Our gantry loaders carry four-cylinder crankshafts between the machines of a machining line.
We need a loader head with two pneumatic parallel grippers that hold a shaft by two of its main journals.

1. Volume: 25 heads a year.
2. Workpiece: up to 25 kg, main journals 45 to 65 mm in diameter and 27 mm wide, swing radius 78 mm. The gripped journals lie 192 to 580 mm apart.
3. Grip: 1,840 N per gripper (both jaws added) at 6 bar on a 54 mm journal, with the shaft centred. Jaw speed 100 mm/s.
4. Open jaws must clear the largest journal by 15 mm a side. Stations leave 50 mm free below the shaft's axis.
5. The shaft must stay held if air or power fails, and after the gripping air has been let out for service.
6. The gripper spacing changes a few times a month, with an operator present. It must be set without tools and then resist 500 N along the shaft.
7. Signals: each gripper open, gripped, or shut on nothing; and whether a station is occupied, as the head crosses it square to the shaft, 150 mm above gripping height.
8. Size: at most 1,000 mm long at the widest spacing and 350 mm wide, with the shaft's axis at most 500 mm below the ram. Mass at most 75 kg without the shaft.
9. Ram flange: holes for M12 screws at (±100, ±102) mm; a hole and a slot for 10 mm dowels at (−50, −102) and (50, 102).
10. Supply: two 6 mm air hoses at 6 bar and one 12-core cable at 24 V DC, in a 42 mm conduit.
11. A gripper must be exchangeable without taking its mounting off the head.
12. Environment: coolant drip and some chips.
13. Our shop turns, mills, grinds, welds and assembles. Suppliers offer castings, forgings, mouldings, sheet work, extrusions, gears, springs, heat treatment, coatings and catalogue parts.

---

**What the shaft asks of the head**

1. **Load cases.** A 25 kg shaft weighs 245 N, or 61 N on each of four pads. In normal gripping each jaw presses with half of 1,840 N, 920 N. The worst case is a shaft still clamped off centre in a machine: if the jaws are coupled, one jaw then takes the force of both.

**Two grippers at a spacing set by hand**

2. **Slides and hand clamps.** Motor-driven spacing would need two drives and brakes for a few changes a month. Each gripper instead hangs from a carriage on two size 30 profile rails, 120 mm apart. A bought rail clamp with a lever holds 1 kN, twice the 500 N asked. The journal is 27 mm wide and the finger 15 mm, which leaves 6 mm a side, so a pointer on a scale with 2 mm divisions is fine enough.

3. **Beam length.** The clamp's outer face lies 66 mm outboard of the carriage's middle, so a 580 mm spacing needs 580 + 2 × 66 = 712 mm of beam. I take 784 mm, which gives 652 mm. Inward, rubber buffers meet at 178 mm. The optical sensor between the grippers then still has 5 mm.

4. **A pocketed aluminium beam.** It is 310 × 30 mm, with pockets 23 mm deep that save about 7.5 kg. At the widest spacing a carriage with gripper (taken as 20 kg) and half the shaft hang 186 mm outside the adapter's screws: 319 N × 0.186 m = 59 N m, under 5 MPa in the pocketed section. The 500 N along the shaft, 370 mm lower, add 185 N m: together under 20 MPa, where 6061-T6 yields at 240 MPa.

**Getting 1,840 N at the end of a long finger**

5. **Jaws side by side.** The shaft's axis lies 191 mm below the gripper's face, so the jaws need long guides. In one line, two jaws with 40 mm stroke in a 200 mm housing could each be only 60 mm long. Side by side, 73 mm apart, each is 152 mm long.

6. **One 50 mm piston per jaw.** It gives 0.6 N/mm² × 1,963 mm² = 1,178 N, and the closing spring adds 280 N on a 54 mm journal. I estimate 30% lost to friction: 0.7 × 1,458 × 2 = 2,041 N. A 40 mm bore would give about 1,450 N. One piston for both jaws would need a 71 mm bore and a housing about 21 mm taller.

7. **Rack and pinion for centring.** A rack on each piston meshes with one pinion, module 1.5, 24 teeth. With the shaft fixed off centre on a 65 mm journal, one piston sends 1,178 + 330 = 1,508 N through the teeth: 1,508 / (16 × 1.5 × 0.337) = 186 MPa at the root, which suits case-hardened steel.

8. **Hardened jaws in hard-anodised slots.** In that worst case one finger presses with 2 × 1,508 × 0.7 = 2.1 kN. On a lever of 204 mm to the ledges this makes 431 N m, or 3.3 kN at each end of the jaw. If only the last 20 mm of the two 9 mm ledges bear, that is 9 MPa. The 7075 housing has 50 µm of hard anodising; the jaws are ground 16MnCr5.

9. **V pads.** A 120° V carries the journal from below. Between 45 and 65 mm journals the jaw shifts 10 / sin 60° = 11.5 mm. A 90° V would need 14.1 mm and more switch adjustment.

**Holding on without air**

10. **Springs and a holding valve.** A pilot-operated check traps the gripping air. Once that is vented by a sunk button, the springs hold alone. Without friction, the shaft spreads each jaw with 61 / tan 30° = 106 N, and with 127 N if one gripper carries 60% of it. Springs of 3.5 mm wire with 8 working coils would press with only 121 N on a 45 mm journal, where they are longest. So the wire is 4 mm thick, with 7 working coils: 79,500 × 4⁴ / (8 × 36³ × 7) = 7.8 N/mm, which gives 240 N there. With the jaws wide open each spring takes about 510 N of its piston's 1,178 N, and its wire sees about 840 MPa at every stroke, hence shot-peened silicon-chrome wire. The swing from 400 to 840 MPa must still be checked against its fatigue limit for our yearly strokes. Two-coil 5/2 valves stay in place when their supply is cut, so an emergency stop leaves the jaws shut.

**Signals, hoses and cables**

11. **Switches.** Two M8 inductive switches per gripper read screw heads on the outer jaw. The holder of the one for "gripped" slides 6.5 mm each way to suit the journal. Shut on nothing, the jaw runs 5.8 mm past its place on the smallest journal. The optical sensor looks down beside the shaft's axis.

12. **Lines.** Valves and a distributor box lie on the beam, so only two hoses and two or three sensor cables go through each cable chain (pitch 30 mm). Ties at the chain's moving end and on the carriage keep pull off fittings and plugs. The 12 cores serve four jaw switches, the optical sensor, four coils, the sensors' two supply wires and the coils' return.

**Making 25 a year**

13. With 25 to 100 of each piece, nothing repays a die or a mould.
- Beam: stress-relieved 6061 plate, longer than our machining centre takes. It is routed and skimmed, then both rail seats and the shoulder are ground in one holding.
- Housings and end covers: milled from 7075. Cylinders and T-slots are cut 0.05 mm over size for the coat.
- Carriages, adapter frame, fitting plate, switch holders and sensor block: milled 6061.
- Pistons, piston heads and pinion caps: turned 6061. Driver pins: turned 42CrMo4.
- Base jaws, racks and pads: 16MnCr5, milled, hardened and ground. The pinion is hobbed. Finger holders and fingers are milled and blackened.
- Intermediate jaws: milled 7075, anodised.
- Brackets and pointers: laser-cut and bent sheet. Track covers and name plates: laser-cut stainless.
- End stops: milled C45. Scale: engraved ABS. Closing springs: coiled from 4 mm silicon-chrome valve-spring wire and shot-peened.
- Beam, carriages, housings, covers, adapter frame, fitting plate, intermediate jaws, finger holders and fingers: their long outer edges, drawn sharp, are deburred by hand to about 0.5 mm before any coating.
- Bought: rails, blocks, clamps, chains, valves, switches, sensor, bearings, seals, sleeves, dowels and screws.

**Assembly and service**

- Fit racks, seals and guide rings to the pistons. Slide pistons and base jaws into the housing and join them with the driver pins. Screw each piston head on from the far end, so that no seal crosses a slot.
- Fit pinion and cap, then springs and end covers. Two M4 × 35 screws per cover draw it down against the spring. They go in first and come out last.
- Fit track covers, intermediate jaws, switches and holding valve.
- Screw one rail against its shoulder and set the other parallel by dial gauge. Slide on blocks and clamps, then fit the carriages from below.
- Lift each gripper onto its sleeves. Its screws go in from above, through holes in the beam, so it comes off downward while the carriage stays.
- Fit chains, valves, adapter, lines and finger arms. Set the switches on a shaft and test with the air off.

**Check against the brief**

1. Volume: met; no process needs more than 25 a year.
2. Journals and spacing: met, 45 to 65 mm and 178 to 652 mm. The lowest screw heads over the shaft stay 118 mm above its axis, outside the 78 mm swing.
3. Grip: to be tested. The estimate is 2,041 N on a 54 mm journal, 11% above the need, and about 1,985 N on 45 mm. Speed: to be tested.
4. Clearance: met, 17.5 mm a side at 65 mm. Fingers reach 43 mm below the axis.
5. Holding without air: to be tested. On 45 mm journals, where the springs press least, each gives 240 N. If one gripper carries 60%, its jaws need 127 N, so the springs hold 240 / 127 = 1.9 times the larger share with no help from friction. Before the head is released, they must have held a 25 kg shaft by such journals with the air let out.
6. Spacing: met, no tools, 1 kN by the clamp's rating. The pointer's thickness gives some parallax.
7. Signals: to be tested. At crossing height the axis lies 400 mm below the sensor, at the end of its range, and the top of a 54 mm journal 373 mm. Oily steel reflects less than the white card such ranges are given for, so a sensor of longer range must be chosen before release, with background suppression, as an empty station may begin 450 mm below it.
8. Size: met. 901 mm over the levers at the widest spacing, 313 mm wide, axis 447 mm below the ram. Mass: about 67 kg by the drawn volumes; to be weighed.
9. Ram interface: met, with M12 threads at (±100, ±102) mm and 10 mm dowels at (−50, −102) and (50, 102).
10. Supply: met, two 6 mm hoses and one cable in the 42 mm conduit, all 12 cores used.
11. Gripper exchange: met. With the head on the ram, the carriage is slid out until each pair of screws in turn lies under the holes beside the adapter.
12. Coolant and chips: to be tested. Rail wipers and track covers help, but the tracks are not sealed: if chips get in, the covers need wiper lips. The beam's four outer pockets have no drain holes yet and need them.
13. Shop: open for the beam, as our machining centre is too short: a router and a grinder that take 784 mm must be found. The rest is turned, milled and ground here or ordered from suppliers.

Weak spots still open: each finger sits on two round dowels, so some will need fitting by hand until one hole in the foot becomes a slot. Only 2.25 mm of metal stands beside one M12 hole in the finger's foot; that screw must move inward, in foot and holder alike.

design.py (build123d, millimetres) builds the pieces and their assembly, and ends with product, the parts list, where each made piece names the folder of its shop programs. Its other words: bodies: what moves as one, the first standing still; joins: how the copies of a body hold; joints: a tree, each at 0 in the pose drawn; after: joints that move first; loose: taken away before the rest moves; stops: copies that meet at the end of a range; couples: gears, screws, belts and cables; springs: their two ends; cables: drawn only; order: each copy with the way it comes from, and how far; show: about six seconds of the product at work; stands: false if it is held, hung or bolted down; mounted: what a wall, door or bench holds; slings: cloth or cord fast to two bodies; part_of: the larger machine; carries: the load of its use; yearly: how many are made in a year; spec: the ratings, loads, sizes and flows of such a product; drives: what moves each axis; tools: tool points with their payload. Part 1 of 3:

FILE: design.py
"""Twin pneumatic crankshaft gripper for a gantry loader.

Two long-stroke parallel grippers slide on profile rails under a beam and are clamped by hand.
The left half of the head is the right half turned by 180 degrees about Z, and in each gripper
the rear jaw is the front jaw turned likewise.
"""

import math
from collections import defaultdict, namedtuple
from functools import cache

from build123d import *


UP, DOWN, FRONT, BACK, LEFT, RIGHT = (0, 0, 1), (0, 0, -1), (0, -1, 0), (0, 1, 0), (-1, 0, 0), (1, 0, 0)
BOTH = (-1, 1)
STANDING = (Align.CENTER, Align.CENTER, Align.MIN)
HANGING = (Align.CENTER, Align.CENTER, Align.MAX)

# Metric screws: pitch, clearance hole, head diameter, socket, counterbore
Metric = namedtuple("Metric", "pitch clear head key sink")
M = {3: Metric(0.5, 3.4, 5.5, 2.5, 6.5), 4: Metric(0.7, 4.5, 7, 3, 7.5), 5: Metric(0.8, 5.5, 8.5, 4, 10), 6: Metric(1, 6.6, 10, 5, 11),
     8: Metric(1.25, 9, 13, 6, 14.5), 10: Metric(1.5, 11, 16, 8, 17.5), 12: Metric(1.75, 13.5, 18, 10, 20)}
COUNTERSUNK = 2.24  # head diameter over thread diameter, ISO 10642
DRILL_POINT = 118
REAM_STOCK, PRESS = 0.15, 0.02  # a hole that keeps its dowel is reamed under size
M4_SINK, M6_SINK = 4.5, 6.5  # depth of a counterbore that hides the head
LEAD = 0.5  # lead-in of seats and reamed holes
G18_D, G18_PITCH = 9.73, 0.907  # G1/8 air port

# Crankshaft, the workpiece
CYLINDER_PITCH, THROW = 96, 42
JOURNAL_D, JOURNAL_W, CRANKPIN_D, CRANKPIN_W = 54, 27, 48, 26
WEIGHT_R, WEIGHT_HALF, WEIGHT_T = 78, 63, 17
NOSE_D, NOSE_L, FLANGE_D, FLANGE_T, PILOT_D, PILOT_L = 28, 62, 88, 12, 36, 7
SHAFT_DROP = 150  # how far the gantry lifts the head off it
WEB_ROWS = [(-37, 0, 5, 9), (-29, 0, 10, 24), (-10, 0, 17, 37), (14, 0, 20, 42), (36, 3, 21, 40), (56, 9, 21, 29), (66, 13, 21, 18), (70, 16, 21, 8)]  # height, from, to, half width

# Beam
BEAM_L, BEAM_W, BEAM_T, BEAM_CORNER = 784, 310, 30, 18
GROOVE_W, GROOVE_DEPTH = 29, 3  # the front rail lies against its groove's inner flank; the rear one has play, and is set parallel by dial gauge
POCKET_DEPTH, POCKET_R, RIM = 23, 11, 13  # pockets in the top
CHANNEL_W, POCKET_X, POCKET_Y = 88, 168, 78
HOSE_SLOT_AT, HOSE_SLOT_L, HOSE_SLOT_W = (-39, 137), 42, 21
SCALE_L, SCALE_H, SCALE_T, SCALE_Z = 692, 9, 1, 3
SCALE_ZERO, SCALE_SPAN, TICK_STEP, TICK_W, TICK_DEPTH = 326, 660, 2, 0.3, 0.3
TICK_LENGTHS = {50: 7, 10: 5, TICK_STEP: 2.5}
STOP_T, STOP_W, STOP_ABOVE, STOP_BELOW, STOP_SCREW_Z, STOP_SCREW_Y = 10, 45, 24, 34, 16, 10
INNER_STOP, INNER_STOP_AT = 12, (25, -100)  # a screw under the beam, whose head lets the runner blocks pass and stops the wider clamp

# Gantry adapter
ADAPTER_L, ADAPTER_W, ADAPTER_CORNER, FRAME_T, FITTING_T = 320, 250, 6, 33, 14
WINDOW_L, WINDOW_W, WINDOW_R = 236, 160, 20
ADAPTER_SCREW_X, ADAPTER_SCREW_Y, ADAPTER_SINK = 140, 102, 15
ADAPTER_DOWEL_Y, FITTING_SCREW_Y, RAM_SCREW_X, RAM_DOWEL_X = 68, 36, 100, 50
DOWEL_SLOT_L, DOWEL_SLOT_DEPTH = 12, 17  # the second dowel only clocks the frame
FITTING_SLOT_PLAY = 0.05  # across the like slot through the fitting plate

# Profile rails, size 30, with their runner blocks and clamps
RAIL_Y, RAIL_W, RAIL_H, RAIL_WAIST, RAIL_PITCH, RAIL_HOLES = 60, 28, 26, 20.5, 80, 10
RAIL_SINK_D, RAIL_SINK, RAIL_CAP_T, RAIL_CAP_PRESS = 14, 12, 3, 0.08
BLOCK_H, BLOCK_GAP, BLOCK_W, BLOCK_HOLES, BLOCK_THREAD, BLOCK_END = 45, 6, 60, 40, 10, 13.5
LONG_BLOCK_L, SHORT_BLOCK_L, SHORT_BLOCK_X, NIPPLE_Z, NIPPLE_THREAD = 70, 48, -12, 10, 5.5
BLOCK_CLIP, BLOCK_CLIP_Z, BLOCK_PLUG_D, BLOCK_PLUG_Z = (12, 6), 27, 6, 12
CLAMP_X, CLAMP_L, CLAMP_W, CLAMP_H, CLAMP_HOLES, SPINDLE_Z = 46.5, 39, 70, 38, 22, 22
SHOE_D, SHOE_L, SPINDLE_L, LEVER_L, LEVER_HUB, LEVER_SWING = 12, 6, 16, 78, 22, 90

# Carriage
CARRIAGE_L, CARRIAGE_W, CARRIAGE_T = 144, 220, 37
CARRIAGE_POCKETS = [(0, 0, 96, 48), (-48, 62, 32, 60), (48, 62, 32, 60), (-44, -62, 40, 60)]  # x, y, length, width
CARRIAGE_POCKET_DEPTH, CARRIAGE_POCKET_R = 27, 9
SHOULDER_W, SHOULDER_H = 8, 5  # reference edge of the long block
BLOCK_SINK, CLAMP_SINK, GRIPPER_SINK = 21, 20, 15
GRIPPER_SCREW_X, GRIPPER_SCREW_Y = 62, 16
SMALL_SLEEVE_D, LARGE_SLEEVE_D, SLEEVE_SEAT = 12, 14, 3
BUFFER_D, BUFFER_L, BUFFER_Z, BUFFER_THREAD, BUFFER_STUD_L = 30, 17, 20, 8, 20  # the two buffers keep the optical sensor off the other gripper
NAME_L, NAME_H, NAME_T, NAME_SCREW_X, NAME_Z = 55, 18, 1, 23, 12
POINTER_W, POINTER_T, POINTER_Z, POINTER_SCREW_X, POINTER_TIP_W, POINTER_TIP_H = 30, 1.5, 29, 8, 11, 13
POINTER_PATH = [(-POINTER_T / 2, -7), (-POINTER_T / 2, 11), (-47, 11), (-47, 49)]  # y, z of the sheet's middle
OUTBOARD = {"left": 35, "right": 155}  # of each carriage from the beam's middle

# Gripper housing and covers
BODY_W, BODY_L, BODY_H, COVER_T = 140, 200, 100, 10
TRACK_X, TRACK_COVER_W, TRACK_COVER_T, TRACK_COVER_PLAY = 36.5, 56, 3, 0.6
TRACK_SCREW_X, TRACK_SCREW_Y, TRACK_WINDOW_W, TRACK_WINDOW_L = 23, 92, 39, 176
HARD_COAT = 0.05  # hard anodising; half of it grows out of each face
NECK_W, TEE_W, TEE_Z, TEE_H, GUIDE_PLAY = 28, 53, 13, 8, 0.05 + HARD_COAT  # before the coat
BORE_D, BORE_Z, BORE_LEAD = 50, 66, 1
STROKE, SHUT_LEFT = 40, 11  # of each jaw; what is left of it on the journal as drawn
DRIVER_SLOT_W, DRIVER_SLOT_L, DRIVER_SLOT_Z = 18, 60, 44
GALLERY_D, SHUT_GALLERY_Z, OPEN_GALLERY_Z = 9, 38, 22
PORT_D, SHUT_PORT, OPEN_PORT = 6, (38, 35), (50, 27)  # y, z in the housing's side
TEST_PORT, TEST_PLUG_L, SPARE_THREADS = (49, 35), 8, [(22, 32), (-63, 32)]  # y, z in its inner side; the port takes a gauge for the gripping air
COVER_SCREWS = [(-65, 7.5), (0, 7.5), (65, 7.5), (-65, 91.5), (0, 91.5)]
JACK_SCREWS, JACK_L = [(0, 49.5), (65, 91.5)], 35  # on both sides of the spring, threaded to the head: they still hold 4.5 mm when it is slack
COVER_DOWELS, COVER_DOWEL_SEAT = [(s * 62, 32) for s in BOTH], 7
GAUGE_PORT, GREASE_Z = (-TRACK_X, 38), 19
DUCT_W, DUCT_DEPTH = 4, 4  # air channels in the cover
SHUT_DUCT = [(0, SHUT_GALLERY_Z), (14, 42), (TRACK_X, BORE_Z)]
OPEN_DUCT = [(0, OPEN_GALLERY_Z), (-14, 30), GAUGE_PORT, (-TRACK_X, BORE_Z)]
LOOP_CORD, LOOP_W, LOOP_DEPTH = 2, 2.6, 1.5  # an O-ring runs round each cylinder with its duct and gallery, squeezed 25%
LOOP_R, LOOP_END_R, LOOP_PITCH = 28.5, 6.2, 3.4
SHUT_LOOP = [(TRACK_X, BORE_Z, LOOP_R), (0, 53, -8), (0, SHUT_GALLERY_Z, LOOP_END_R)]  # x, z and radius of each bend
OPEN_LOOP = [(-TRACK_X, BORE_Z, LOOP_R), (*GAUGE_PORT, LOOP_END_R), (-14, 17, -7), (0, OPEN_GALLERY_Z, LOOP_END_R), (0, SHUT_GALLERY_Z, -LOOP_END_R - LOOP_PITCH)]

# Drive of the jaws
PRESSURE, GRIP_FORCE, PAYLOAD = 6, 1840, 25  # bar, N of both jaws, kg of the head
PISTON_D, PISTON_L = BORE_D - 0.4, BODY_L - STROKE
GROOVE_D, SEAL_BORE, SEAL_CORD, SEAL_W, SEAL_Y = 44.7, 44.5, 3, 4, 73
RING_GROOVE_D, RING_W, RING_Y, RING_GAP = 47, 10, 61, 2
HEAD_Y, HEAD_PILOT_D, HEAD_PILOT_L, HEAD_THREAD, HEAD_STUD_L, HEAD_RELIEF_D, HEAD_RELIEF_W, WRENCH_X = 68, 16, 4, 12, 19, 9.4, 3.5, 14
SPRING_POCKET_D, SPRING_POCKET, SPRING_SEAT = 41, 40, 7  # its depth in the piston, and in the cover
SPRING_D, SPRING_WIRE, SPRING_COILS, SPRING_FREE = 40, 4, 7, 112
MODULE, TEETH, PRESSURE_ANGLE, BACKLASH, GEAR_W = 1.5, 24, 20, 0.06, 16
RACK_L, RACK_SEAT_X, RACK_END_T, RACK_GAPS, RACK_SCREW_X, RACK_TEETH_L, RACK_PLAY = 74, 10, 6, 11, 32, 53, 0.1
PINION_ROOM_D, PIN_D, PIN_L, PIN_SEAT, NEEDLE_D, NEEDLE_L, SHIM_D, SHIM_T, END_PLAY = 42, 10, 40, 8, 14, 12, 16, 1, 0.2
CAP_D, CAP_T, CAP_PILOT_L, CAP_HUB_D, CAP_SCREW_Y = 66, 4, 9, 20, 27
DRIVER_D, DRIVER_L, DRIVER_END_Z, DRIVER_PLAY, DRIVER_SINK = 16, 66, 2, 0.03, 8
RELIEF_W, RELIEF_DEPTH, ROOT_R = 3, 1, 0.5  # run-out for the grinding wheel, which also holds grease
JAW_L, JAW_NECK_L, JAW_TEE_W, JAW_PROUD, JAW_SCREW_Y = 152, 132, TEE_W - 1, 0.5, 38

# Intermediate jaw, finger holder, finger and pad
PLATE_W, PLATE_NOSE_T, PLATE_T, LUG_Y, LUG_L, LUG_H, PLATE_SCREW_SEAT = 49, 8, 16.5, -52, 28, 40.5, 6.5
PLATE_FROM, PLATE_TO, NOSE_GAP = -72, 80, 0.5  # the holder clears the nose: only its sleeves locate it
HOLDER_SCREW_X, HOLDER_SCREW_Z, HOLDER_L, HOLDER_H, HOLDER_FROM = 16, -31, 42, 39, -10
ARM_FROM, ARM_TO, ARM_L, ARM_H, CORNER_R = -35, 8, 61, 25, 5.5
FINGER_T, FINGER_W, FINGER_OUT, FINGER_TIP, FINGER_BEVEL = 15, 40, -85, -43, 15
ROOT_W, ROOT_FROM, ROOT_TO, FOOT_X, FOOT_T = 62, 90, 108, -30, 13
FINGER_SCREW_X, FINGER_SCREW_YS, FINGER_DOWEL_YS = -19, (-76, -35), (-72, -34)  # dowels
CROSS_HOLE_D, CROSS_HOLE_AT = 3, (-50, 42)
VEE, PAD_LIP, PAD_BROW, PAD_SCREW_Z, VEE_R = 120, -21, 32, 16, 4
TONGUE_W, TONGUE_H, TONGUE_PLAY = 14, 3, 0.04

# Switches, valves and lines
FLAG_YS, FLAG_Z, SWITCH_X, SWITCH_YS, SWITCH_L, SWITCH_GAP = (-23, 0), -12, 78, (-52, 0), 50, 1
SWITCH_HOLDER, SWITCH_HOLDER_Z, SWITCH_END, SWITCH_SCREW_YS = (16, 45, 12), 30, 7.5, (-16, -25)
SWITCH_SETTING = 6.5  # each way in its slot, for journals of 45 to 65 mm
COUPLING_X, COUPLING_YS, COUPLING_TURNS, COUPLING_Z, COUPLING_D, CLIP_Z, CLIP_SCREW_Y = 89, (-23, 14), (25, 0), 112, 14.5, 107, -14
HOLD_T, HOLD_YS, HOLD_ZS, HOLD_SCREWS, HOLD_SINK = 16, (28, 62), (20, 84), [(39, 26), (52, 44)], 8
INLET_ZS, KNOB_D, KNOB_L = (74, 30), 13, 8  # of the hoses that shut and open, and of the throttles in line with them
VENT_D, VENT_SINK_D, VENT_SINK, VENT_STUD_L = 6, 8, 3, 3  # sunk, so that nothing presses it by chance
SENSOR_BLOCK, SENSOR_BLOCK_AT, SENSOR_SCREW_Y, SENSOR_Z = (16, 38, 36), (81, 76), 9, -5
SENSOR_FOOT_YS, SENSOR_FOOT_Z = (-12, -2), 8
SENSOR, SENSOR_Y = (14, 42, 24), 6
LINK_PITCH, LINK_H, LINK_W, LINK_WALL, LINK_TURN, LINKS, LINK_PIN = 30, 20, 26, 1.8, 36, 14, 7
CHAIN_X, CHAIN_Y, CHAIN_END_X, CHAIN_END_L, CHAIN_SCREW_XS = 67, 139, -28, 42, (-20, -35)
CHAIN_SEAT, CHAIN_FOOT = 16, 8  # of its end brackets: from the pivot to the seat, and the foot's thickness
TONGUE_SECTION, TONGUE_TIE_X, TONGUE_EYE = (8, 6), -58, 3  # their strain relief: a tongue with an eye, through which the lines are tied
BRACKET_T, BRACKET_W, BRACKET_X, BRACKET_Z, BRACKET_SCREW_XS = 4, 32, -56, 8, (2, -9)
VALVE_AT, VALVE_SCREWS, VALVE_T, VALVE_W, OUTLET_X, EXHAUST_X, FITTING_L = (-275, 59), [(-8, -9), (8, -9)], 18, 27, 9.5, 16, 19
BOX_AT, BOX, BOX_SCREW_X, BOX_PORTS = (275, 60), (104, 30, 20), 58, (-40, -20, 0, 20, 40)
TRUNK_STUD_L, TRUNK_BEND, TRUNK_LEG = 10, 32, 24  # the M12 socket for the trunk cable, and its angled plug
CONDUIT_AT, CONDUIT_D, CONDUIT_BORE, CONDUIT_L, GLAND_D, GLAND_H, GLAND_SEAT = (-275, -60), 42, 34, 132, 50, 70, 30
HAT_T, HAT_W, HAT_H, HAT_SPAN, HAT_L, HAT_SCREW_X, HAT_HOLE = 2, 56, 36, 66, 112, 47, 40.5
TIE_W, TIE_T, TIE_HEAD, TIE_BASE_X, CHAIN_TIE_X, TIE_BASE_W, TIE_Z = 3.6, 1.2, (4.6, 6.4, 6.2), -115, -8, 22, 12
HOSE_D, TRUNK_D, CABLE_D, LEAD_D, BUNDLE_D, MARKER_L = 6, 6, 4, 3, 15, 16
ROW_X, ROW_Y, ROW_Z, ROW_W, ROW_H = 56, 117.5, 126, 6, 20.6  # the lines lie flat on the carriage, clear of the chain's bend
GRIP_X = 172  # ties in the beam's channel, which relieve the lines

# Sizes that follow from the others
SHAFT_Z = WEIGHT_R
BEAM_Z = SHAFT_Z + 370
CARRIAGE_TOP = BODY_H + CARRIAGE_T
HEAD_ROOM = CARRIAGE_TOP + BLOCK_H - GROOVE_DEPTH  # from the gripper's face up to the beam
REACH = BEAM_Z - HEAD_ROOM - SHAFT_Z
JAW_Y = STROKE / 2 - SHUT_LEFT
HONED_D = BORE_D + HARD_COAT
PITCH_R = MODULE * TEETH / 2
RACK_PITCH_Z = TRACK_X - PITCH_R - RACK_SEAT_X
PINION_Z = BORE_Z - GEAR_W / 2
CAP_H = BODY_H - PINION_Z - GEAR_W - SHIM_T - END_PLAY
CAP_SEAT_D, CAP_PILOT_D = CAP_D + 1, PINION_ROOM_D - 0.04
JAW_H = JAW_PROUD + TEE_Z + TEE_H - GUIDE_PLAY / 2
JAW_TEE_H = TEE_H - GUIDE_PLAY
SPRING_FITTED = BODY_L / 2 + SPRING_SEAT + JAW_Y - PISTON_L / 2 + SPRING_POCKET
HOLDER_Z = -JAW_PROUD - PLATE_NOSE_T - NOSE_GAP - HOLDER_H
HOLDER_TO = TRACK_X + PLATE_W / 2
FINGER_H = REACH + HOLDER_Z
FINGER_IN = FINGER_OUT + FINGER_W
VEE_Y = -JOURNAL_D / 2 / math.sin(math.radians(VEE / 2))
VEE_HALF = (PAD_LIP - VEE_Y) * math.tan(math.radians(VEE / 2))
CHAIN_DROP = sum(LINK_PITCH * math.sin(math.radians(k * LINK_TURN)) for k in range(1, 180 // LINK_TURN))
CHAIN_LOW = HEAD_ROOM - CHAIN_SEAT - CHAIN_DROP
SHELF_Z = CHAIN_LOW + CHAIN_SEAT + BRACKET_T - BODY_H - BRACKET_Z
BRACKET_PATH = [(BRACKET_T / 2, 8), (BRACKET_T / 2, SHELF_Z - BRACKET_T / 2), (CHAIN_Y + (LINK_W - CARRIAGE_W) / 2, SHELF_Z - BRACKET_T / 2)]  # y, z of the sheet's middle
HAT_PATH = [(-HAT_L / 2, HAT_T / 2), (-HAT_SPAN / 2, HAT_T / 2), (-HAT_SPAN / 2, HAT_H - HAT_T / 2),
            (HAT_SPAN / 2, HAT_H - HAT_T / 2), (HAT_SPAN / 2, HAT_T / 2), (HAT_L / 2, HAT_T / 2)]
PISTON_GROOVES = [(GROOVE_D, -SEAL_Y, SEAL_W), *[(RING_GROOVE_D, s * RING_Y, RING_W) for s in BOTH]]  # diameter, place, width
GROOVE_YS = [-RAIL_Y - (GROOVE_W - RAIL_W) / 2, RAIL_Y]
PISTON_FORCE = round(PRESSURE / 10 * math.pi * BORE_D**2 / 4)


# ---------------------------------------------------------------- holes

# how: drill, flat (flat-bottomed), ream, bore, tap, or lead (a lead-in alone); out points out of the material
Drilling = namedtuple("Drilling", "how d depth at out through lead pitch")


def drilled(d, depth, out, points, through=True, lead=0):
    return [Drilling("drill", d, depth, p, out, through, lead, 0) for p in points]


def tapped(d, depth, out, points, through=False, pitch=0):
    return [Drilling("tap", d, depth, p, out, through, 0, pitch or M[d].pitch) for p in points]


def reamed(d, depth, out, points, through=False):
    return [Drilling("ream", d, depth, p, out, through, LEAD, 0) for p in points]


def bored(d, depth, out, points, through=False, lead=LEAD):
    return [Drilling("bore", d, depth, p, out, through, lead, 0) for p in points]


def lead_ins(d, out, points, lead=LEAD):
    return [Drilling("lead", d, lead, p, out, True, lead, 0) for p in points]


def counterbored(size, sink, thickness, out, points):
    return [Drilling("flat", M[size].sink, sink, p, out, False, 0, 0) for p in points] + drilled(M[size].clear, thickness, out, points)


def countersunk(size, thickness, out, points):
    return drilled(M[size].clear, thickness, out, points, lead=(COUNTERSUNK * size - M[size].clear) / 2)


def pilot_hole(hole):
    """Diameter and depth of what the drill leaves before a tap or reamer follows."""
    if hole.how == "tap":
        return round((hole.d - hole.pitch) * 20) / 20, hole.depth + 3 * hole.pitch * (not hole.through)
    if hole.how == "ream":
        return round((hole.d - REAM_STOCK) * 20) / 20, hole.depth + 1 * (not hole.through)
    return hole.d, hole.depth


@cache
def hole_shape(hole):
    r, (core, deep) = hole.d / 2, pilot_hole(hole)
    outline = [(0, 0), (r + hole.lead, 0), (r, -hole.lead), (r, -hole.depth)]
    if hole.through or hole.how in ("flat", "bore"):
        outline += [(0, -hole.depth)]
    else:
        outline += [(core / 2, -hole.depth), (core / 2, -deep), (0, -deep - core / 2 / math.tan(math.radians(DRILL_POINT / 2)))]
    with BuildPart() as shape:
        with BuildSketch(Plane.XZ):
            Polygon(*dict.fromkeys(outline), align=None)
        revolve(axis=Axis.Z)
    return shape.part


def facing(at, out):
    return Location(Plane(at, z_dir=out))


def make_holes(table):
    add([facing(h.at, h.out) * hole_shape(h._replace(at=None, out=None)) for h in table], mode=Mode.SUBTRACT)


def opposite(points):
    """The points and their twins, turned by 180 degrees about Z."""
    return [(s * x, s * y, z) for x, y, z in points for s in (1, -1)]


RAIL_XS = [(k - (RAIL_HOLES - 1) / 2) * RAIL_PITCH for k in range(RAIL_HOLES)]
ADAPTER_SCREWS = [(x, s * ADAPTER_SCREW_Y) for x in (-ADAPTER_SCREW_X, 0, ADAPTER_SCREW_X) for s in BOTH]
ADAPTER_DOWELS = [(s * ADAPTER_SCREW_X, s * ADAPTER_DOWEL_Y) for s in BOTH]
FITTING_SCREWS = [(s * ADAPTER_SCREW_X, t * FITTING_SCREW_Y) for s in BOTH for t in BOTH]
RAM_SCREWS = [(s * RAM_SCREW_X, t * ADAPTER_SCREW_Y) for s in BOTH for t in BOTH]
RAM_DOWELS = [(s * RAM_DOWEL_X, s * ADAPTER_SCREW_Y) for s in BOTH]
GRIPPER_SCREWS = [(s * GRIPPER_SCREW_X, t * GRIPPER_SCREW_Y) for s in BOTH for t in BOTH]
GRIPPER_SLEEVES = [(s * GRIPPER_SCREW_X, s * GRIPPER_SCREW_Y) for s in BOTH]
SHORT_BLOCK_SCREWS = [(0, s * BLOCK_HOLES / 2) for s in BOTH]
LONG_BLOCK_SCREWS = [(s * BLOCK_HOLES / 2, t * BLOCK_HOLES / 2) for s in BOTH for t in BOTH]
BLOCK_SCREWS = [(SHORT_BLOCK_X + x, y - RAIL_Y) for x, y in SHORT_BLOCK_SCREWS] + [(x, y + RAIL_Y) for x, y in LONG_BLOCK_SCREWS]
CLAMP_SCREWS = [(s * CLAMP_HOLES / 2, t * CLAMP_HOLES / 2) for s in BOTH for t in BOTH]
# Over each gripper's screws, and beside both ends of the adapter, where a carriage is slid to change its gripper on the gantry
ACCESS_XS = sorted({s * OUTBOARD[side] + t * GRIPPER_SCREW_X for s, side in zip(BOTH, OUTBOARD) for t in BOTH} | {-OUTBOARD["right"] - GRIPPER_SCREW_X})
TRACK_SCREWS = [(s * TRACK_SCREW_X, t * TRACK_SCREW_Y) for s in BOTH for t in BOTH]

BEAM_HOLES = [
    *tapped(8, 19, DOWN, [(x, s * RAIL_Y, GROOVE_DEPTH) for x in RAIL_XS for s in BOTH]),
    *tapped(4, 10, DOWN, opposite([(CHAIN_X + x, CHAIN_Y, 0) for x in CHAIN_SCREW_XS])),
    *tapped(INNER_STOP, 19, DOWN, opposite([(*INNER_STOP_AT, 0)])),
    *drilled(M[8].sink, BEAM_T - POCKET_DEPTH, DOWN, [(x, s * GRIPPER_SCREW_Y, 0) for x in ACCESS_XS for s in BOTH]),  # for screw and driver
    *tapped(10, 20, UP, [(x, y, BEAM_T) for x, y in ADAPTER_SCREWS]),
    *reamed(10 - PRESS, 15, UP, [(x, y, BEAM_T) for x, y in ADAPTER_DOWELS]),
    *tapped(3, 9, UP, opposite([(VALVE_AT[0] + x, VALVE_AT[1] + y, BEAM_T) for x, y in VALVE_SCREWS])),
    *tapped(4, 10, UP, [(BOX_AT[0] + s * BOX_SCREW_X, BOX_AT[1], BEAM_T) for s in BOTH]),
    *tapped(6, 12, UP, [(CONDUIT_AT[0] + s * HAT_SCREW_X, CONDUIT_AT[1], BEAM_T) for s in BOTH]),
    *tapped(6, 14, RIGHT, [(BEAM_L / 2, s * STOP_SCREW_Y - RAIL_Y, STOP_SCREW_Z) for s in BOTH]),
    *tapped(6, 14, LEFT, [(-BEAM_L / 2, s * STOP_SCREW_Y + RAIL_Y, STOP_SCREW_Z) for s in BOTH]),
]
FRAME_HOLES = [
    *counterbored(10, ADAPTER_SINK, FRAME_T, UP, [(x, y, FRAME_T) for x, y in ADAPTER_SCREWS]),
    *reamed(10, DOWEL_SLOT_DEPTH, DOWN, [(*ADAPTER_DOWELS[0], 0)]),
    *tapped(12, 22, UP, [(x, y, FRAME_T) for x, y in RAM_SCREWS]),
    *reamed(10 - PRESS, 16, UP, [(x, y, FRAME_T) for x, y in RAM_DOWELS]),
    *tapped(6, 14, UP, [(x, y, FRAME_T) for x, y in FITTING_SCREWS]),
]
FITTING_HOLES = [
    *drilled(M[12].clear, FITTING_T, UP, [(x, y, FITTING_T) for x, y in RAM_SCREWS]),
    *reamed(10, FITTING_T, UP, [(*RAM_DOWELS[0], FITTING_T)], through=True),
    *lead_ins(10, DOWN, [(*RAM_DOWELS[0], 0)]),
    *countersunk(6, FITTING_T, UP, [(x, y, FITTING_T) for x, y in FITTING_SCREWS]),
]
STOP_HOLES = counterbored(6, M6_SINK, STOP_T, RIGHT, [(STOP_T, s * STOP_SCREW_Y, STOP_SCREW_Z) for s in BOTH])
CARRIAGE_HOLES = [
    *counterbored(8, BLOCK_SINK, CARRIAGE_T, DOWN, [(x, y, 0) for x, y in BLOCK_SCREWS]),
    *counterbored(6, CLAMP_SINK, CARRIAGE_T, DOWN, [(CLAMP_X + x, y - RAIL_Y, 0) for x, y in CLAMP_SCREWS]),
    *counterbored(8, GRIPPER_SINK, CARRIAGE_T, UP, [(x, y, CARRIAGE_T) for x, y in GRIPPER_SCREWS]),
    *bored(SMALL_SLEEVE_D, SLEEVE_SEAT, DOWN, [(x, y, 0) for x, y in GRIPPER_SLEEVES]),
    *[h for t, out in zip(BOTH, (FRONT, BACK)) for h in tapped(3, 7, out, [(s * NAME_SCREW_X, t * CARRIAGE_W / 2, NAME_Z) for s in BOTH])],
    *[h for t, out in zip(BOTH, (FRONT, BACK)) for h in tapped(4, 10, out, [(s * POINTER_SCREW_X, t * CARRIAGE_W / 2, POINTER_Z) for s in BOTH])],
    *tapped(5, 11, BACK, [(BRACKET_X + x, CARRIAGE_W / 2, BRACKET_Z) for x in BRACKET_SCREW_XS]),
    *tapped(4, 9, RIGHT, [(CARRIAGE_L / 2, y + CLIP_SCREW_Y, CLIP_Z - BODY_H) for y in COUPLING_YS]),
    *tapped(BUFFER_THREAD, (CARRIAGE_L - CARRIAGE_POCKETS[0][2]) / 2, LEFT, [(-CARRIAGE_L / 2, 0, BUFFER_Z)], through=True),
]
HOUSING_HOLES = [
    *bored(HONED_D, BODY_L, FRONT, [(s * TRACK_X, -BODY_L / 2, BORE_Z) for s in BOTH], through=True, lead=BORE_LEAD),
    *lead_ins(HONED_D, BACK, [(s * TRACK_X, BODY_L / 2, BORE_Z) for s in BOTH], BORE_LEAD),
    *[h for t, out in zip(BOTH, (FRONT, BACK)) for h in drilled(GALLERY_D, BODY_L / 2 + 1, out, [(0, t * BODY_L / 2, z) for z in (SHUT_GALLERY_Z, OPEN_GALLERY_Z)], through=False)],
    *[h for t, out in zip(BOTH, (FRONT, BACK)) for h in tapped(4, 12, out, [(-t * x, t * BODY_L / 2, z) for x, z in COVER_SCREWS])],
    *[h for t, out in zip(BOTH, (FRONT, BACK)) for h in tapped(4, JACK_L - COVER_T + M4_SINK + 1.5, out, [(-t * x, t * BODY_L / 2, z) for x, z in JACK_SCREWS])],
    *[h for t, out in zip(BOTH, (FRONT, BACK)) for h in reamed(4 - PRESS, COVER_DOWEL_SEAT, out, [(x, t * BODY_L / 2, z) for x, z in COVER_DOWELS])],
    *tapped(8, 15, UP, [(x, y, BODY_H) for x, y in GRIPPER_SCREWS]),
    *bored(SMALL_SLEEVE_D, SLEEVE_SEAT, UP, [(x, y, BODY_H) for x, y in GRIPPER_SLEEVES]),
    *bored(PINION_ROOM_D, BODY_H - CAP_T - PINION_Z + SHIM_T, UP, [(0, 0, BODY_H - CAP_T)]),
    *reamed(PIN_D - PRESS, PIN_SEAT, UP, [(0, 0, PINION_Z - SHIM_T)]),
    *tapped(4, 10, UP, [(0, s * CAP_SCREW_Y, BODY_H - CAP_T) for s in BOTH]),
    *tapped(3, 6, DOWN, [(s * TRACK_X + x, y, TRACK_COVER_T) for s in BOTH for x, y in TRACK_SCREWS]),  # blind, so that the ledges stay whole
    *drilled(PORT_D, BODY_W / 2, RIGHT, [(BODY_W / 2, y, z) for y, z in (SHUT_PORT, OPEN_PORT)], through=False),
    *drilled(PORT_D, BODY_W / 2, LEFT, [(-BODY_W / 2, *TEST_PORT)], through=False),
    *tapped(G18_D, TEST_PLUG_L + 3, LEFT, [(-BODY_W / 2, *TEST_PORT)], pitch=G18_PITCH),
    *tapped(4, 8, LEFT, [(-BODY_W / 2, y, z) for y, z in SPARE_THREADS]),
    *tapped(4, 10, RIGHT, [(BODY_W / 2, y, z) for y, z in HOLD_SCREWS]),
    *tapped(4, 10, RIGHT, [(BODY_W / 2, y + dy, SWITCH_HOLDER_Z) for y in SWITCH_YS for dy in SWITCH_SCREW_YS]),
    *tapped(4, 10, LEFT, [(-BODY_W / 2, SENSOR_BLOCK_AT[0] + y, SENSOR_BLOCK_AT[1] + SENSOR_FOOT_Z) for y in SENSOR_FOOT_YS]),
]
COVER_HOLES = [
    *counterbored(4, M4_SINK, COVER_T, FRONT, [(x, -COVER_T, z) for x, z in COVER_SCREWS + JACK_SCREWS]),
    *reamed(4.05, 6, BACK, [(x, 0, z) for x, z in COVER_DOWELS]),
    *tapped(5, COVER_T, FRONT, [(x, -COVER_T, z) for x, z in (GAUGE_PORT, (-TRACK_X, GREASE_Z), (TRACK_X, GREASE_Z))], through=True),
]
TRACK_COVER_HOLES = countersunk(3, TRACK_COVER_T, DOWN, [(x, y, 0) for x, y in TRACK_SCREWS])
PISTON_HOLES = [
    *bored(DRIVER_D, PISTON_D / 2 + DRIVER_END_Z, DOWN, [(0, 0, -PISTON_D / 2)], lead=2),
    *tapped(6, 14, DOWN, [(0, 0, DRIVER_END_Z)]),
    *tapped(4, 12, LEFT, [(-RACK_SEAT_X, s * RACK_SCREW_X, 0) for s in BOTH]),
]
HEAD_SEAT = [*bored(HEAD_PILOT_D, HEAD_PILOT_L + 0.5, BACK, [(0, HEAD_Y, 0)]), *tapped(HEAD_THREAD, HEAD_STUD_L + 2.5, BACK, [(0, HEAD_Y, 0)])]
WRENCH_HOLES = drilled(4, 4, BACK, [(s * WRENCH_X, PISTON_L / 2, 0) for s in BOTH], through=False)
RACK_HOLES = countersunk(4, RACK_END_T, UP, [(s * RACK_SCREW_X, 0, RACK_END_T) for s in BOTH])
CAP_HOLES = countersunk(4, CAP_T, UP, [(0, s * CAP_SCREW_Y, 0) for s in BOTH])
CAP_PIN_HOLE = reamed(PIN_D, 15, DOWN, [(0, 0, -CAP_H)])
JAW_HOLES = [
    *reamed(DRIVER_D, JAW_H, DOWN, [(0, 0, 0)], through=True),
    *tapped(10, JAW_H, DOWN, [(0, s * JAW_SCREW_Y, 0) for s in BOTH], through=True),
    *bored(LARGE_SLEEVE_D, SLEEVE_SEAT, DOWN, [(0, s * JAW_SCREW_Y, 0) for s in BOTH]),
]
PLATE_HOLES = [
    *counterbored(10, LUG_H - PLATE_SCREW_SEAT, LUG_H, DOWN, [(0, -JAW_SCREW_Y, -LUG_H)]),
    *counterbored(10, PLATE_T - PLATE_SCREW_SEAT, PLATE_T, DOWN, [(0, JAW_SCREW_Y, -PLATE_T)]),
    *bored(LARGE_SLEEVE_D, SLEEVE_SEAT, UP, [(0, s * JAW_SCREW_Y, 0) for s in BOTH]),
    *tapped(10, LUG_L, FRONT, [(s * HOLDER_SCREW_X, LUG_Y, HOLDER_SCREW_Z) for s in BOTH], through=True),
    *bored(LARGE_SLEEVE_D, SLEEVE_SEAT, FRONT, [(s * HOLDER_SCREW_X, LUG_Y, HOLDER_SCREW_Z) for s in BOTH]),
    *tapped(4, 12, RIGHT, [(PLATE_W / 2, y - JAW_Y, FLAG_Z + JAW_PROUD) for y in FLAG_YS]),
]
HOLDER_SCREWS = [(TRACK_X + s * HOLDER_SCREW_X, HOLDER_L, HOLDER_SCREW_Z - JAW_PROUD - HOLDER_Z) for s in BOTH]
HOLDER_HOLES = [
    *drilled(M[10].clear, HOLDER_L, BACK, HOLDER_SCREWS),
    *bored(LARGE_SLEEVE_D, SLEEVE_SEAT, BACK, HOLDER_SCREWS),
    *tapped(12, ARM_H, DOWN, [(FINGER_SCREW_X, y - FINGER_OUT, 0) for y in FINGER_SCREW_YS], through=True),
    *reamed(6 - PRESS, 8, DOWN, [(0, y - FINGER_OUT, 0) for y in FINGER_DOWEL_YS]),
]
FINGER_HOLES = [
    *drilled(M[12].clear, FOOT_T, UP, [(FINGER_SCREW_X, y, FINGER_H) for y in FINGER_SCREW_YS]),
    *reamed(6, 9, UP, [(0, y, FINGER_H) for y in FINGER_DOWEL_YS]),
    *counterbored(4, M4_SINK, FINGER_W, FRONT, [(0, FINGER_OUT, s * PAD_SCREW_Z) for s in BOTH]),
    *drilled(CROSS_HOLE_D, FINGER_T, RIGHT, [(FINGER_T / 2, *CROSS_HOLE_AT)]),
]
PAD_HOLES = tapped(4, 11, FRONT, [(0, FINGER_IN, s * PAD_SCREW_Z) for s in BOTH])
SWITCH_HOLDER_HOLES = tapped(8, SWITCH_HOLDER[2], UP, [(SWITCH_X - BODY_W / 2, 0, SWITCH_HOLDER[2] / 2)], through=True, pitch=1)
SWITCH_SLOT = (max(SWITCH_SCREW_YS) + SWITCH_SETTING, min(SWITCH_SCREW_YS) - SWITCH_SETTING)
SENSOR_BLOCK_HOLES = [
    *counterbored(4, M4_SINK, SENSOR_BLOCK[0], LEFT, [(-SENSOR_BLOCK[0], y, SENSOR_FOOT_Z) for y in SENSOR_FOOT_YS]),
    *tapped(3, SENSOR_BLOCK[0], LEFT, [(-SENSOR_BLOCK[0], s * SENSOR_SCREW_Y, SENSOR_Z) for s in BOTH], through=True),
]
SHELF_HOLES = tapped(4, BRACKET_T, UP, [(CHAIN_END_X + x - BRACKET_X, CHAIN_Y - CARRIAGE_W / 2, SHELF_Z) for x in CHAIN_SCREW_XS], through=True)


# ---------------------------------------------------------------- beam and adapter

@cache
def make_beam():
    """From stress-relieved plate, 6061-T651"""
    with BuildPart() as beam:
        Box(BEAM_L, BEAM_W, BEAM_T, align=STANDING)
        chamfer(beam.edges().filter_by(Axis.Z), BEAM_CORNER)
        with Locations(*[(0, y) for y in GROOVE_YS]):
            Box(BEAM_L, GROOVE_W, GROOVE_DEPTH, align=STANDING, mode=Mode.SUBTRACT)
        with Locations((0, RAIL_W / 2 - RAIL_Y, GROOVE_DEPTH)):  # run-out for the wheel at the shoulder's foot
            Box(BEAM_L, RELIEF_W, RELIEF_DEPTH, align=(Align.CENTER, Align.MAX, Align.MIN), mode=Mode.SUBTRACT)
        long, wide = BEAM_L / 2 - RIM - POCKET_X, BEAM_W / 2 - RIM - POCKET_Y
        with BuildSketch(Plane.XY.offset(BEAM_T)):
            RectangleRounded(BEAM_L - 2 * RIM, CHANNEL_W, POCKET_R)  # also the way of the lines under the adapter
            with GridLocations(2 * POCKET_X + long, 2 * POCKET_Y + wide, 2, 2):
                RectangleRounded(long, wide, POCKET_R)
        extrude(amount=-POCKET_DEPTH, mode=Mode.SUBTRACT)
        with BuildSketch():
            with Locations(*opposite([(*HOSE_SLOT_AT, 0)])):
                SlotOverall(HOSE_SLOT_L, HOSE_SLOT_W)
        extrude(amount=BEAM_T, mode=Mode.SUBTRACT)
        make_holes(BEAM_HOLES)
    return beam.part


def adapter_outline():
    with BuildSketch() as outline:
        Rectangle(ADAPTER_L, ADAPTER_W)
        chamfer(outline.vertices(), ADAPTER_CORNER)
        RectangleRounded(WINDOW_L, WINDOW_W, WINDOW_R, mode=Mode.SUBTRACT)
    return outline.sketch


def dowel_slot(dowels=ADAPTER_DOWELS, play=0):
    """Lies along the line of the two dowels."""
    at = Vector(dowels[1])
    with BuildSketch() as slot:
        SlotCenterPoint(at, at + at.normalized() * (DOWEL_SLOT_L - 10) / 2, 10 + play)
    return slot.sketch


@cache
def make_adapter_frame():
    """Takes the ram's flange on 4 M12 and two 10 mm dowels."""
    with BuildPart() as frame:
        extrude(adapter_outline(), FRAME_T)
        extrude(dowel_slot(), DOWEL_SLOT_DEPTH, mode=Mode.SUBTRACT)
        make_holes(FRAME_HOLES)
    return frame.part


@cache
def make_fitting_plate():
    """Is skimmed at installation to level the beam; the ram's screws pass through it"""
    with BuildPart() as plate:
        extrude(adapter_outline(), FITTING_T)
        extrude(dowel_slot(RAM_DOWELS, FITTING_SLOT_PLAY), FITTING_T, mode=Mode.SUBTRACT)
        chamfer(plate.edges(Select.LAST).filter_by(Plane.XY), LEAD)
        make_holes(FITTING_HOLES)
    return plate.part


def ticks():
    return [(SCALE_ZERO - mm, next(long for step, long in TICK_LENGTHS.items() if mm % step == 0)) for mm in range(0, SCALE_SPAN + 1, TICK_STEP)]


@cache
def make_scale():
    with BuildPart() as strip:
        Box(SCALE_L, SCALE_H, SCALE_T, align=(Align.CENTER, Align.MIN, Align.MIN))
        add([Pos(x, long / 2, SCALE_T) * Box(TICK_W, long, 2 * TICK_DEPTH, mode=Mode.PRIVATE) for x, long in ticks()], mode=Mode.SUBTRACT)
    return strip.part


@cache
def make_end_stop():
    with BuildPart() as stop:
        with Locations((0, 0, STOP_ABOVE)):
            Box(STOP_T, STOP_W, STOP_ABOVE + STOP_BELOW, align=(Align.MIN, Align.CENTER, Align.MAX))
        chamfer(stop.edges().filter_by(Axis.X), 2)
        make_holes(STOP_HOLES)
    return stop.part


def bent_section(path, t):
    """The section of a sheet of thickness t along a path of right-angled bends, inner radius t."""
    with BuildSketch() as section:
        with BuildLine():
            FilletPolyline(*path, radius=1.5 * t)
            offset(amount=t / 2, side=Side.BOTH)
        make_face()
        for end, before in ((path[0], path[1]), (path[-1], path[-2])):
            with Locations(Vector(end) + (Vector(end) - Vector(before)).normalized() * t):
                Rectangle(2 * t, 2 * t, mode=Mode.SUBTRACT)
    return section.sketch


@cache
def make_conduit_bracket():
    with BuildPart() as bracket:
        extrude(Plane.XZ * bent_section(HAT_PATH, HAT_T), HAT_W / 2, both=True)
        Hole(HAT_HOLE / 2)
        with GridLocations(2 * HAT_SCREW_X, 0, 2, 1):
            Hole(M[6].clear / 2)
    return bracket.part


# ---------------------------------------------------------------- carriage

@cache
def make_carriage():
    """Is drilled for pointer and name plate on both faces, as the left one is fitted turned round."""
    with BuildPart() as carriage:
        Box(CARRIAGE_L, CARRIAGE_W, CARRIAGE_T, align=STANDING)
        with Locations((0, RAIL_Y - BLOCK_W / 2, CARRIAGE_T)):
            Box(LONG_BLOCK_L, SHOULDER_W, SHOULDER_H, align=(Align.CENTER, Align.MAX, Align.MIN))
        with BuildSketch():
            for x, y, long, wide in CARRIAGE_POCKETS:
                with Locations((x, y)):
                    RectangleRounded(long, wide, CARRIAGE_POCKET_R)
        extrude(amount=CARRIAGE_POCKET_DEPTH, mode=Mode.SUBTRACT)
        make_holes(CARRIAGE_HOLES)
    return carriage.part


@cache
def make_pointer():
    reach, top = POINTER_PATH[-1]
    with BuildPart() as pointer:
        extrude(Plane.YZ * bent_section(POINTER_PATH, POINTER_T), POINTER_W / 2, both=True)
        with BuildSketch(Plane.XZ.offset(-reach)):
            for s in BOTH:
                shoulder = top - POINTER_TIP_H
                Polygon(*[(s * 0.5, top), (s * POINTER_TIP_W / 2, shoulder), (s * POINTER_W, shoulder), (s * POINTER_W, top)][::s], align=None)
        extrude(amount=POINTER_T, both=True, mode=Mode.SUBTRACT)
        make_holes(drilled(M[4].clear, POINTER_T, FRONT, [(s * POINTER_SCREW_X, -POINTER_T, 0) for s in BOTH]))
    return pointer.part


@cache
def make_name_plate():
    with BuildPart() as plate:
        with BuildSketch():
            RectangleRounded(NAME_L, NAME_H, 1)
            with GridLocations(2 * NAME_SCREW_X, 0, 2, 1):
                Circle(M[3].clear / 2, mode=Mode.SUBTRACT)
        extrude(amount=NAME_T)
    return plate.part


@cache
def make_chain_bracket():
    with BuildPart() as bracket:
        extrude(Plane.YZ * bent_section(BRACKET_PATH, BRACKET_T), BRACKET_W / 2, both=True)
        make_holes(drilled(M[5].clear, BRACKET_T, BACK, [(x, BRACKET_T, 0) for x in BRACKET_SCREW_XS]) + SHELF_HOLES)
    return bracket.part


# ---------------------------------------------------------------- gripper

@cache
def make_housing():
    """Cylinders and T-slots are cut over size, and the hard coat brings them to it."""
    with BuildPart() as housing:
        Box(BODY_W, BODY_L, BODY_H, align=STANDING)
        with BuildSketch(Plane.XZ):
            with GridLocations(2 * TRACK_X, 0, 2, 1):
                Rectangle(TRACK_COVER_W + TRACK_COVER_PLAY, TRACK_COVER_T, align=(Align.CENTER, Align.MIN))
                Rectangle(NECK_W, TEE_Z, align=(Align.CENTER, Align.MIN))
                with Locations((0, TEE_Z)):
                    Rectangle(TEE_W, TEE_H, align=(Align.CENTER, Align.MIN))
        extrude(amount=BODY_L / 2, both=True, mode=Mode.SUBTRACT)
        with BuildSketch():
            with GridLocations(2 * TRACK_X, 0, 2, 1):
                SlotOverall(DRIVER_SLOT_L, DRIVER_SLOT_W, rotation=90)
        extrude(amount=DRIVER_SLOT_Z, mode=Mode.SUBTRACT)
        with Locations((0, 0, BODY_H)):
            Cylinder(CAP_SEAT_D / 2, CAP_T, align=HANGING, mode=Mode.SUBTRACT)
        make_holes(HOUSING_HOLES)
    return housing.part


def ducts():
    """A recess on each cylinder, and the ways that lead the two galleries to them."""
    with BuildSketch() as ways:
        with Locations(*[(s * TRACK_X, BORE_Z) for s in BOTH]):
            Circle(SPRING_POCKET_D / 2)
        for a, b in [*zip(SHUT_DUCT, SHUT_DUCT[1:]), *zip(OPEN_DUCT, OPEN_DUCT[1:])]:
            SlotCenterPoint((Vector(a) + Vector(b)) / 2, b, DUCT_W)
    return ways.sketch


def looped(bends, grow=0):
    """A closed line that runs anticlockwise round the bends, as a belt round pulleys; a negative radius is a hollow bend."""
    circles, straights = [(Vector(x, y), r + grow) for x, y, r in bends], []
    for (a, ra), (b, rb) in zip(circles, circles[1:] + circles[:1]):
        out = (b - a).normalized().rotate(Axis.Z, -math.degrees(math.acos((ra - rb) / (b - a).length)))
        straights.append((a + out * ra, b + out * rb))
    with BuildLine() as loop:
        for (start, end), (following, _) in zip(straights, straights[1:] + straights[:1]):
            Line(start, end)
            TangentArc(end, following, tangent=end - start)
    return loop.wire()


def seal_groove(bends):
    with BuildSketch() as groove:
        add(Face(looped(bends, LOOP_W / 2), [looped(bends, -LOOP_W / 2)]))
    return groove.sketch


@cache
def make_end_cover():
    with BuildPart() as cover:
        Box(BODY_W, COVER_T, BODY_H, align=(Align.CENTER, Align.MAX, Align.MIN))
        with GridLocations(2 * TRACK_X, 0, 2, 1):
            Box(TRACK_COVER_W + TRACK_COVER_PLAY, 2 * COVER_T, TRACK_COVER_T, align=STANDING, mode=Mode.SUBTRACT)
        for bends in (SHUT_LOOP, OPEN_LOOP):
            extrude(Plane.XZ * seal_groove(bends), LOOP_DEPTH, dir=FRONT, mode=Mode.SUBTRACT)
        extrude(Plane.XZ * ducts(), DUCT_DEPTH, dir=FRONT, mode=Mode.SUBTRACT)
        with Locations(facing((TRACK_X, 0, BORE_Z), BACK)):
            Cylinder(SPRING_POCKET_D / 2, SPRING_SEAT, align=HANGING, mode=Mode.SUBTRACT)
        make_holes(COVER_HOLES)
    return cover.part


@cache
def make_track_cover():
    with BuildPart() as cover:
        with BuildSketch():
            Rectangle(TRACK_COVER_W, BODY_L + 2 * COVER_T)
            RectangleRounded(TRACK_WINDOW_W, TRACK_WINDOW_L, 1.5, mode=Mode.SUBTRACT)
        extrude(amount=TRACK_COVER_T)
        make_holes(TRACK_COVER_HOLES)
    return cover.part

@cache
def make_piston():
    """Carries rack and driver; the spring sits in the sealed end, which shuts the jaw."""
    with BuildPart() as piston:
        with BuildSketch():
            with Locations((0, HEAD_Y)):
                Rectangle(PISTON_D / 2, PISTON_L / 2 + HEAD_Y, align=(Align.MIN, Align.MAX))
            for d, y, wide in PISTON_GROOVES:
                with Locations((d / 2, y)):
                    Rectangle(PISTON_D, wide, align=(Align.MIN, Align.CENTER), mode=Mode.SUBTRACT)
        revolve(axis=Axis.Y)
        chamfer(piston.edges().filter_by(GeomType.CIRCLE).group_by(Axis.Y)[0], BORE_LEAD)
        with Locations(facing((0, -PISTON_L / 2, 0), FRONT)):
            Cylinder(SPRING_POCKET_D / 2, SPRING_POCKET, align=HANGING, mode=Mode.SUBTRACT)
        with Locations((-RACK_SEAT_X, 0, 0)):
            Box(PISTON_D, RACK_L + RACK_PLAY, PISTON_D, align=(Align.MAX, Align.CENTER, Align.CENTER), mode=Mode.SUBTRACT)
        make_holes(PISTON_HOLES + HEAD_SEAT)
    return piston.part


def head_profile():
    """Radius and y, from the stud's tip to the outer face."""
    stud, relief, pilot, rim = HEAD_THREAD / 2, HEAD_RELIEF_D / 2, (HEAD_PILOT_D - DRIVER_PLAY) / 2, PISTON_D / 2
    tip, step, face = HEAD_Y - HEAD_STUD_L, HEAD_Y - HEAD_PILOT_L, PISTON_L / 2
    return [(relief, tip), (stud, tip + stud - relief), (stud, step), (pilot - LEAD, step), (pilot, step + LEAD), (pilot, HEAD_Y),
            (rim - LEAD, HEAD_Y), (rim, HEAD_Y + LEAD), (rim, face - BORE_LEAD), (rim - BORE_LEAD, face)]


@cache
def make_piston_head():
    """Opens the jaw. It is screwed on from the far end of the bore, so that neither seal passes a slot."""
    with BuildPart() as head:
        with BuildSketch():
            Polygon((0, HEAD_Y - HEAD_STUD_L), *head_profile(), (0, PISTON_L / 2), align=None)
            for d, y, wide in ((GROOVE_D, SEAL_Y, SEAL_W), (HEAD_RELIEF_D, HEAD_Y - HEAD_PILOT_L - HEAD_RELIEF_W / 2, HEAD_RELIEF_W)):
                with Locations((d / 2, y)):
                    Rectangle(PISTON_D, wide, align=(Align.MIN, Align.CENTER), mode=Mode.SUBTRACT)
        revolve(axis=Axis.Y)
        make_holes(WRENCH_HOLES)
    return head.part


@cache
def make_rack():
    pitch, slope = math.pi * MODULE, math.tan(math.radians(PRESSURE_ANGLE))
    half, tip, root = pitch / 4 + BACKLASH / 2, RACK_PITCH_Z + MODULE, RACK_PITCH_Z - 1.25 * MODULE
    with BuildPart() as rack:
        with BuildSketch(Plane.XZ) as side:
            Rectangle(RACK_L, RACK_END_T, align=(Align.CENTER, Align.MIN))
            Rectangle(RACK_TEETH_L, tip, align=(Align.CENTER, Align.MIN))
            fillet(side.vertices().sort_by_distance((0, RACK_END_T, 0))[:2], ROOT_R)
            with GridLocations(pitch, 0, RACK_GAPS, 1):
                wide, narrow = half + MODULE * slope, half - 1.25 * MODULE * slope
                Polygon((-wide, tip), (-narrow, root), (narrow, root), (wide, tip), align=None, mode=Mode.SUBTRACT)
        extrude(amount=GEAR_W / 2, both=True)
        make_holes(RACK_HOLES)
    return rack.part


@cache
def make_pinion():
    angle = math.radians(PRESSURE_ANGLE)
    base, tip, root = PITCH_R * math.cos(angle), PITCH_R + MODULE, PITCH_R - 1.25 * MODULE

    def flank(r, side):
        lean = math.acos(min(base / r, 1))
        half = (math.pi * MODULE / 2 - BACKLASH) / (2 * PITCH_R) + math.tan(angle) - angle - math.tan(lean) + lean
        return r * math.cos(half), side * r * math.sin(half)

    with BuildSketch() as tooth:
        with BuildLine():
            for s in BOTH:
                Line(flank(root - 1, s), flank(base, s))
                ThreePointArc(flank(base, s), flank(PITCH_R, s), flank(tip, s))
            ThreePointArc(flank(tip, -1), (tip, 0), flank(tip, 1))
            Line(flank(root - 1, -1), flank(root - 1, 1))
        make_face()
    with BuildPart() as pinion:
        with BuildSketch():
            Circle(root)
            with PolarLocations(0, TEETH):
                add(tooth.sketch)
        extrude(amount=GEAR_W)
        make_holes(bored(NEEDLE_D - PRESS, GEAR_W, UP, [(0, 0, GEAR_W)], through=True))  # seat of HK1012, N6
    return pinion.part


@cache
def make_pinion_cap():
    with BuildPart() as cap:
        Cylinder(CAP_D / 2, CAP_T, align=HANGING)
        Cylinder(CAP_PILOT_D / 2, CAP_T + CAP_PILOT_L, align=HANGING)
        chamfer(cap.edges().group_by(Axis.Z)[0], LEAD)
        Cylinder(CAP_HUB_D / 2, CAP_H, align=HANGING)
        make_holes(CAP_HOLES + CAP_PIN_HOLE)
    return cap.part


@cache
def make_driver_pin():
    with BuildPart() as pin:
        Cylinder((DRIVER_D - DRIVER_PLAY) / 2, DRIVER_L, align=STANDING)
        chamfer(pin.edges().filter_by(GeomType.CIRCLE), LEAD)
        make_holes(counterbored(6, DRIVER_SINK, DRIVER_L, DOWN, [(0, 0, 0)]))
    return pin.part


@cache
def make_closing_spring():
    with BuildPart() as spring:
        Cylinder(SPRING_D / 2, SPRING_FITTED, align=STANDING)
        Hole(SPRING_D / 2 - SPRING_WIRE)
    return spring.part


@cache
def make_base_jaw():
    """Bears on two ledges, each 9 mm wide and as long as the jaw."""
    with BuildPart() as jaw:
        with Locations((0, 0, JAW_H)):
            Box(JAW_TEE_W, JAW_L, JAW_TEE_H, align=HANGING)
        chamfer(jaw.edges().filter_by(Axis.X), LEAD)
        with BuildSketch() as neck:
            Rectangle(NECK_W - GUIDE_PLAY, JAW_NECK_L)
            chamfer(neck.vertices(), 1)
        extrude(amount=JAW_H - JAW_TEE_H)
        with BuildSketch(Plane.XZ):
            with Locations(*[(s * (NECK_W - GUIDE_PLAY + RELIEF_W) / 2, JAW_H - JAW_TEE_H) for s in BOTH]):
                RectangleRounded(RELIEF_W, 2 * RELIEF_DEPTH, ROOT_R)
        extrude(amount=JAW_L / 2, both=True, mode=Mode.SUBTRACT)
        with BuildSketch(Plane.YZ):
            with Locations(*[(s * (JAW_NECK_L + RELIEF_W) / 2, JAW_H - JAW_TEE_H) for s in BOTH]):
                RectangleRounded(RELIEF_W, 2 * RELIEF_DEPTH, ROOT_R)
        extrude(amount=(NECK_W + RELIEF_W) / 2, both=True, mode=Mode.SUBTRACT)
        make_holes(JAW_HOLES)
    return jaw.part


@cache
def make_intermediate_jaw():
    with BuildPart() as jaw:
        for start, end, thick in ((PLATE_FROM, LUG_Y, PLATE_NOSE_T), (LUG_Y, LUG_Y + LUG_L, LUG_H), (LUG_Y + LUG_L, PLATE_TO, PLATE_T)):
            with Locations((0, start, 0)):
                Box(PLATE_W, end - start, thick, align=(Align.CENTER, Align.MIN, Align.MAX))
        make_holes(PLATE_HOLES)
    return jaw.part


@cache
def make_finger_holder():
    """Reaches from its own track across to the gripper's middle."""
    with BuildPart() as holder:
        with BuildSketch() as plan:
            Polygon((ARM_FROM, 0), (HOLDER_TO, 0), (HOLDER_TO, HOLDER_L), (ARM_TO, HOLDER_L), (ARM_TO, ARM_L), (ARM_FROM, ARM_L), align=None)
            fillet(plan.vertices().sort_by_distance((ARM_TO, HOLDER_L, 0))[0], CORNER_R - 2)
        extrude(amount=ARM_H)
        with Locations((HOLDER_FROM, 0, 0)):
            Box(HOLDER_TO - HOLDER_FROM, HOLDER_L, HOLDER_H, align=Align.MIN)
        make_holes(HOLDER_HOLES)
    return holder.part


def tongue(play):
    with BuildSketch() as key:
        with Locations((FINGER_IN, 0)):
            Rectangle(2 * (TONGUE_H - 5 * play), TONGUE_W - play)
    return key.sketch


@cache
def make_finger():
    """Its origin lies on the shaft's axis."""
    root = FINGER_OUT + ROOT_W
    with BuildPart() as finger:
        with BuildSketch(Plane.YZ) as side:
            Polygon((FINGER_OUT, FINGER_H), (FINGER_OUT, FINGER_TIP + FINGER_BEVEL), (FINGER_OUT + FINGER_BEVEL, FINGER_TIP), (FINGER_IN, FINGER_TIP),
                    (FINGER_IN, ROOT_FROM), (root, ROOT_TO), (root, FINGER_H), align=None)
            fillet(side.vertices().sort_by_distance((FINGER_IN, ROOT_FROM, 0))[0], 2 * CORNER_R)
            add(tongue(0), mode=Mode.SUBTRACT)
        extrude(amount=FINGER_T / 2, both=True)
        with Locations((FOOT_X, FINGER_OUT, FINGER_H)):
            Box(-FOOT_X, ROOT_W, FOOT_T, align=(Align.MIN, Align.MIN, Align.MAX))
        make_holes(FINGER_HOLES)
    return finger.part


@cache
def make_pad():
    """A V for journals of 45 to 65 mm; its origin lies on the shaft's axis."""
    with BuildPart() as pad:
        with BuildSketch(Plane.YZ) as side:
            Polygon((FINGER_IN, FINGER_TIP), (PAD_LIP, FINGER_TIP), (PAD_LIP, -VEE_HALF), (VEE_Y, 0), (PAD_LIP, VEE_HALF), (PAD_LIP, PAD_BROW),
                    (FINGER_IN + 1, -FINGER_TIP), (FINGER_IN, -FINGER_TIP), align=None)
            with Locations((VEE_Y + VEE_R / 2, 0)):
                Circle(VEE_R, mode=Mode.SUBTRACT)  # run-out for the grinding wheel
            add(tongue(TONGUE_PLAY))
            with Locations(*[(FINGER_IN, s * (TONGUE_W - TONGUE_PLAY + RELIEF_W) / 2) for s in BOTH]):
                RectangleRounded(2 * RELIEF_DEPTH, RELIEF_W, ROOT_R, mode=Mode.SUBTRACT)
        extrude(amount=FINGER_T / 2, both=True)
        make_holes(PAD_HOLES)
    return pad.part


@cache
def make_switch_holder():
    """Slides along the jaw's way until its switch stands over the flag."""
    with BuildPart() as holder:
        with Locations((0, SWITCH_END, 0)):
            Box(*SWITCH_HOLDER, align=(Align.MIN, Align.MAX, Align.CENTER))
        for wide, deep in ((M[4].sink, M4_SINK), (M[4].clear, SWITCH_HOLDER[0])):
            with BuildSketch(Plane.YZ.offset(SWITCH_HOLDER[0])):
                SlotCenterPoint((sum(SWITCH_SLOT) / 2, 0), (SWITCH_SLOT[0], 0), wide)
            extrude(amount=-deep, mode=Mode.SUBTRACT)
        make_holes(SWITCH_HOLDER_HOLES)
    return holder.part
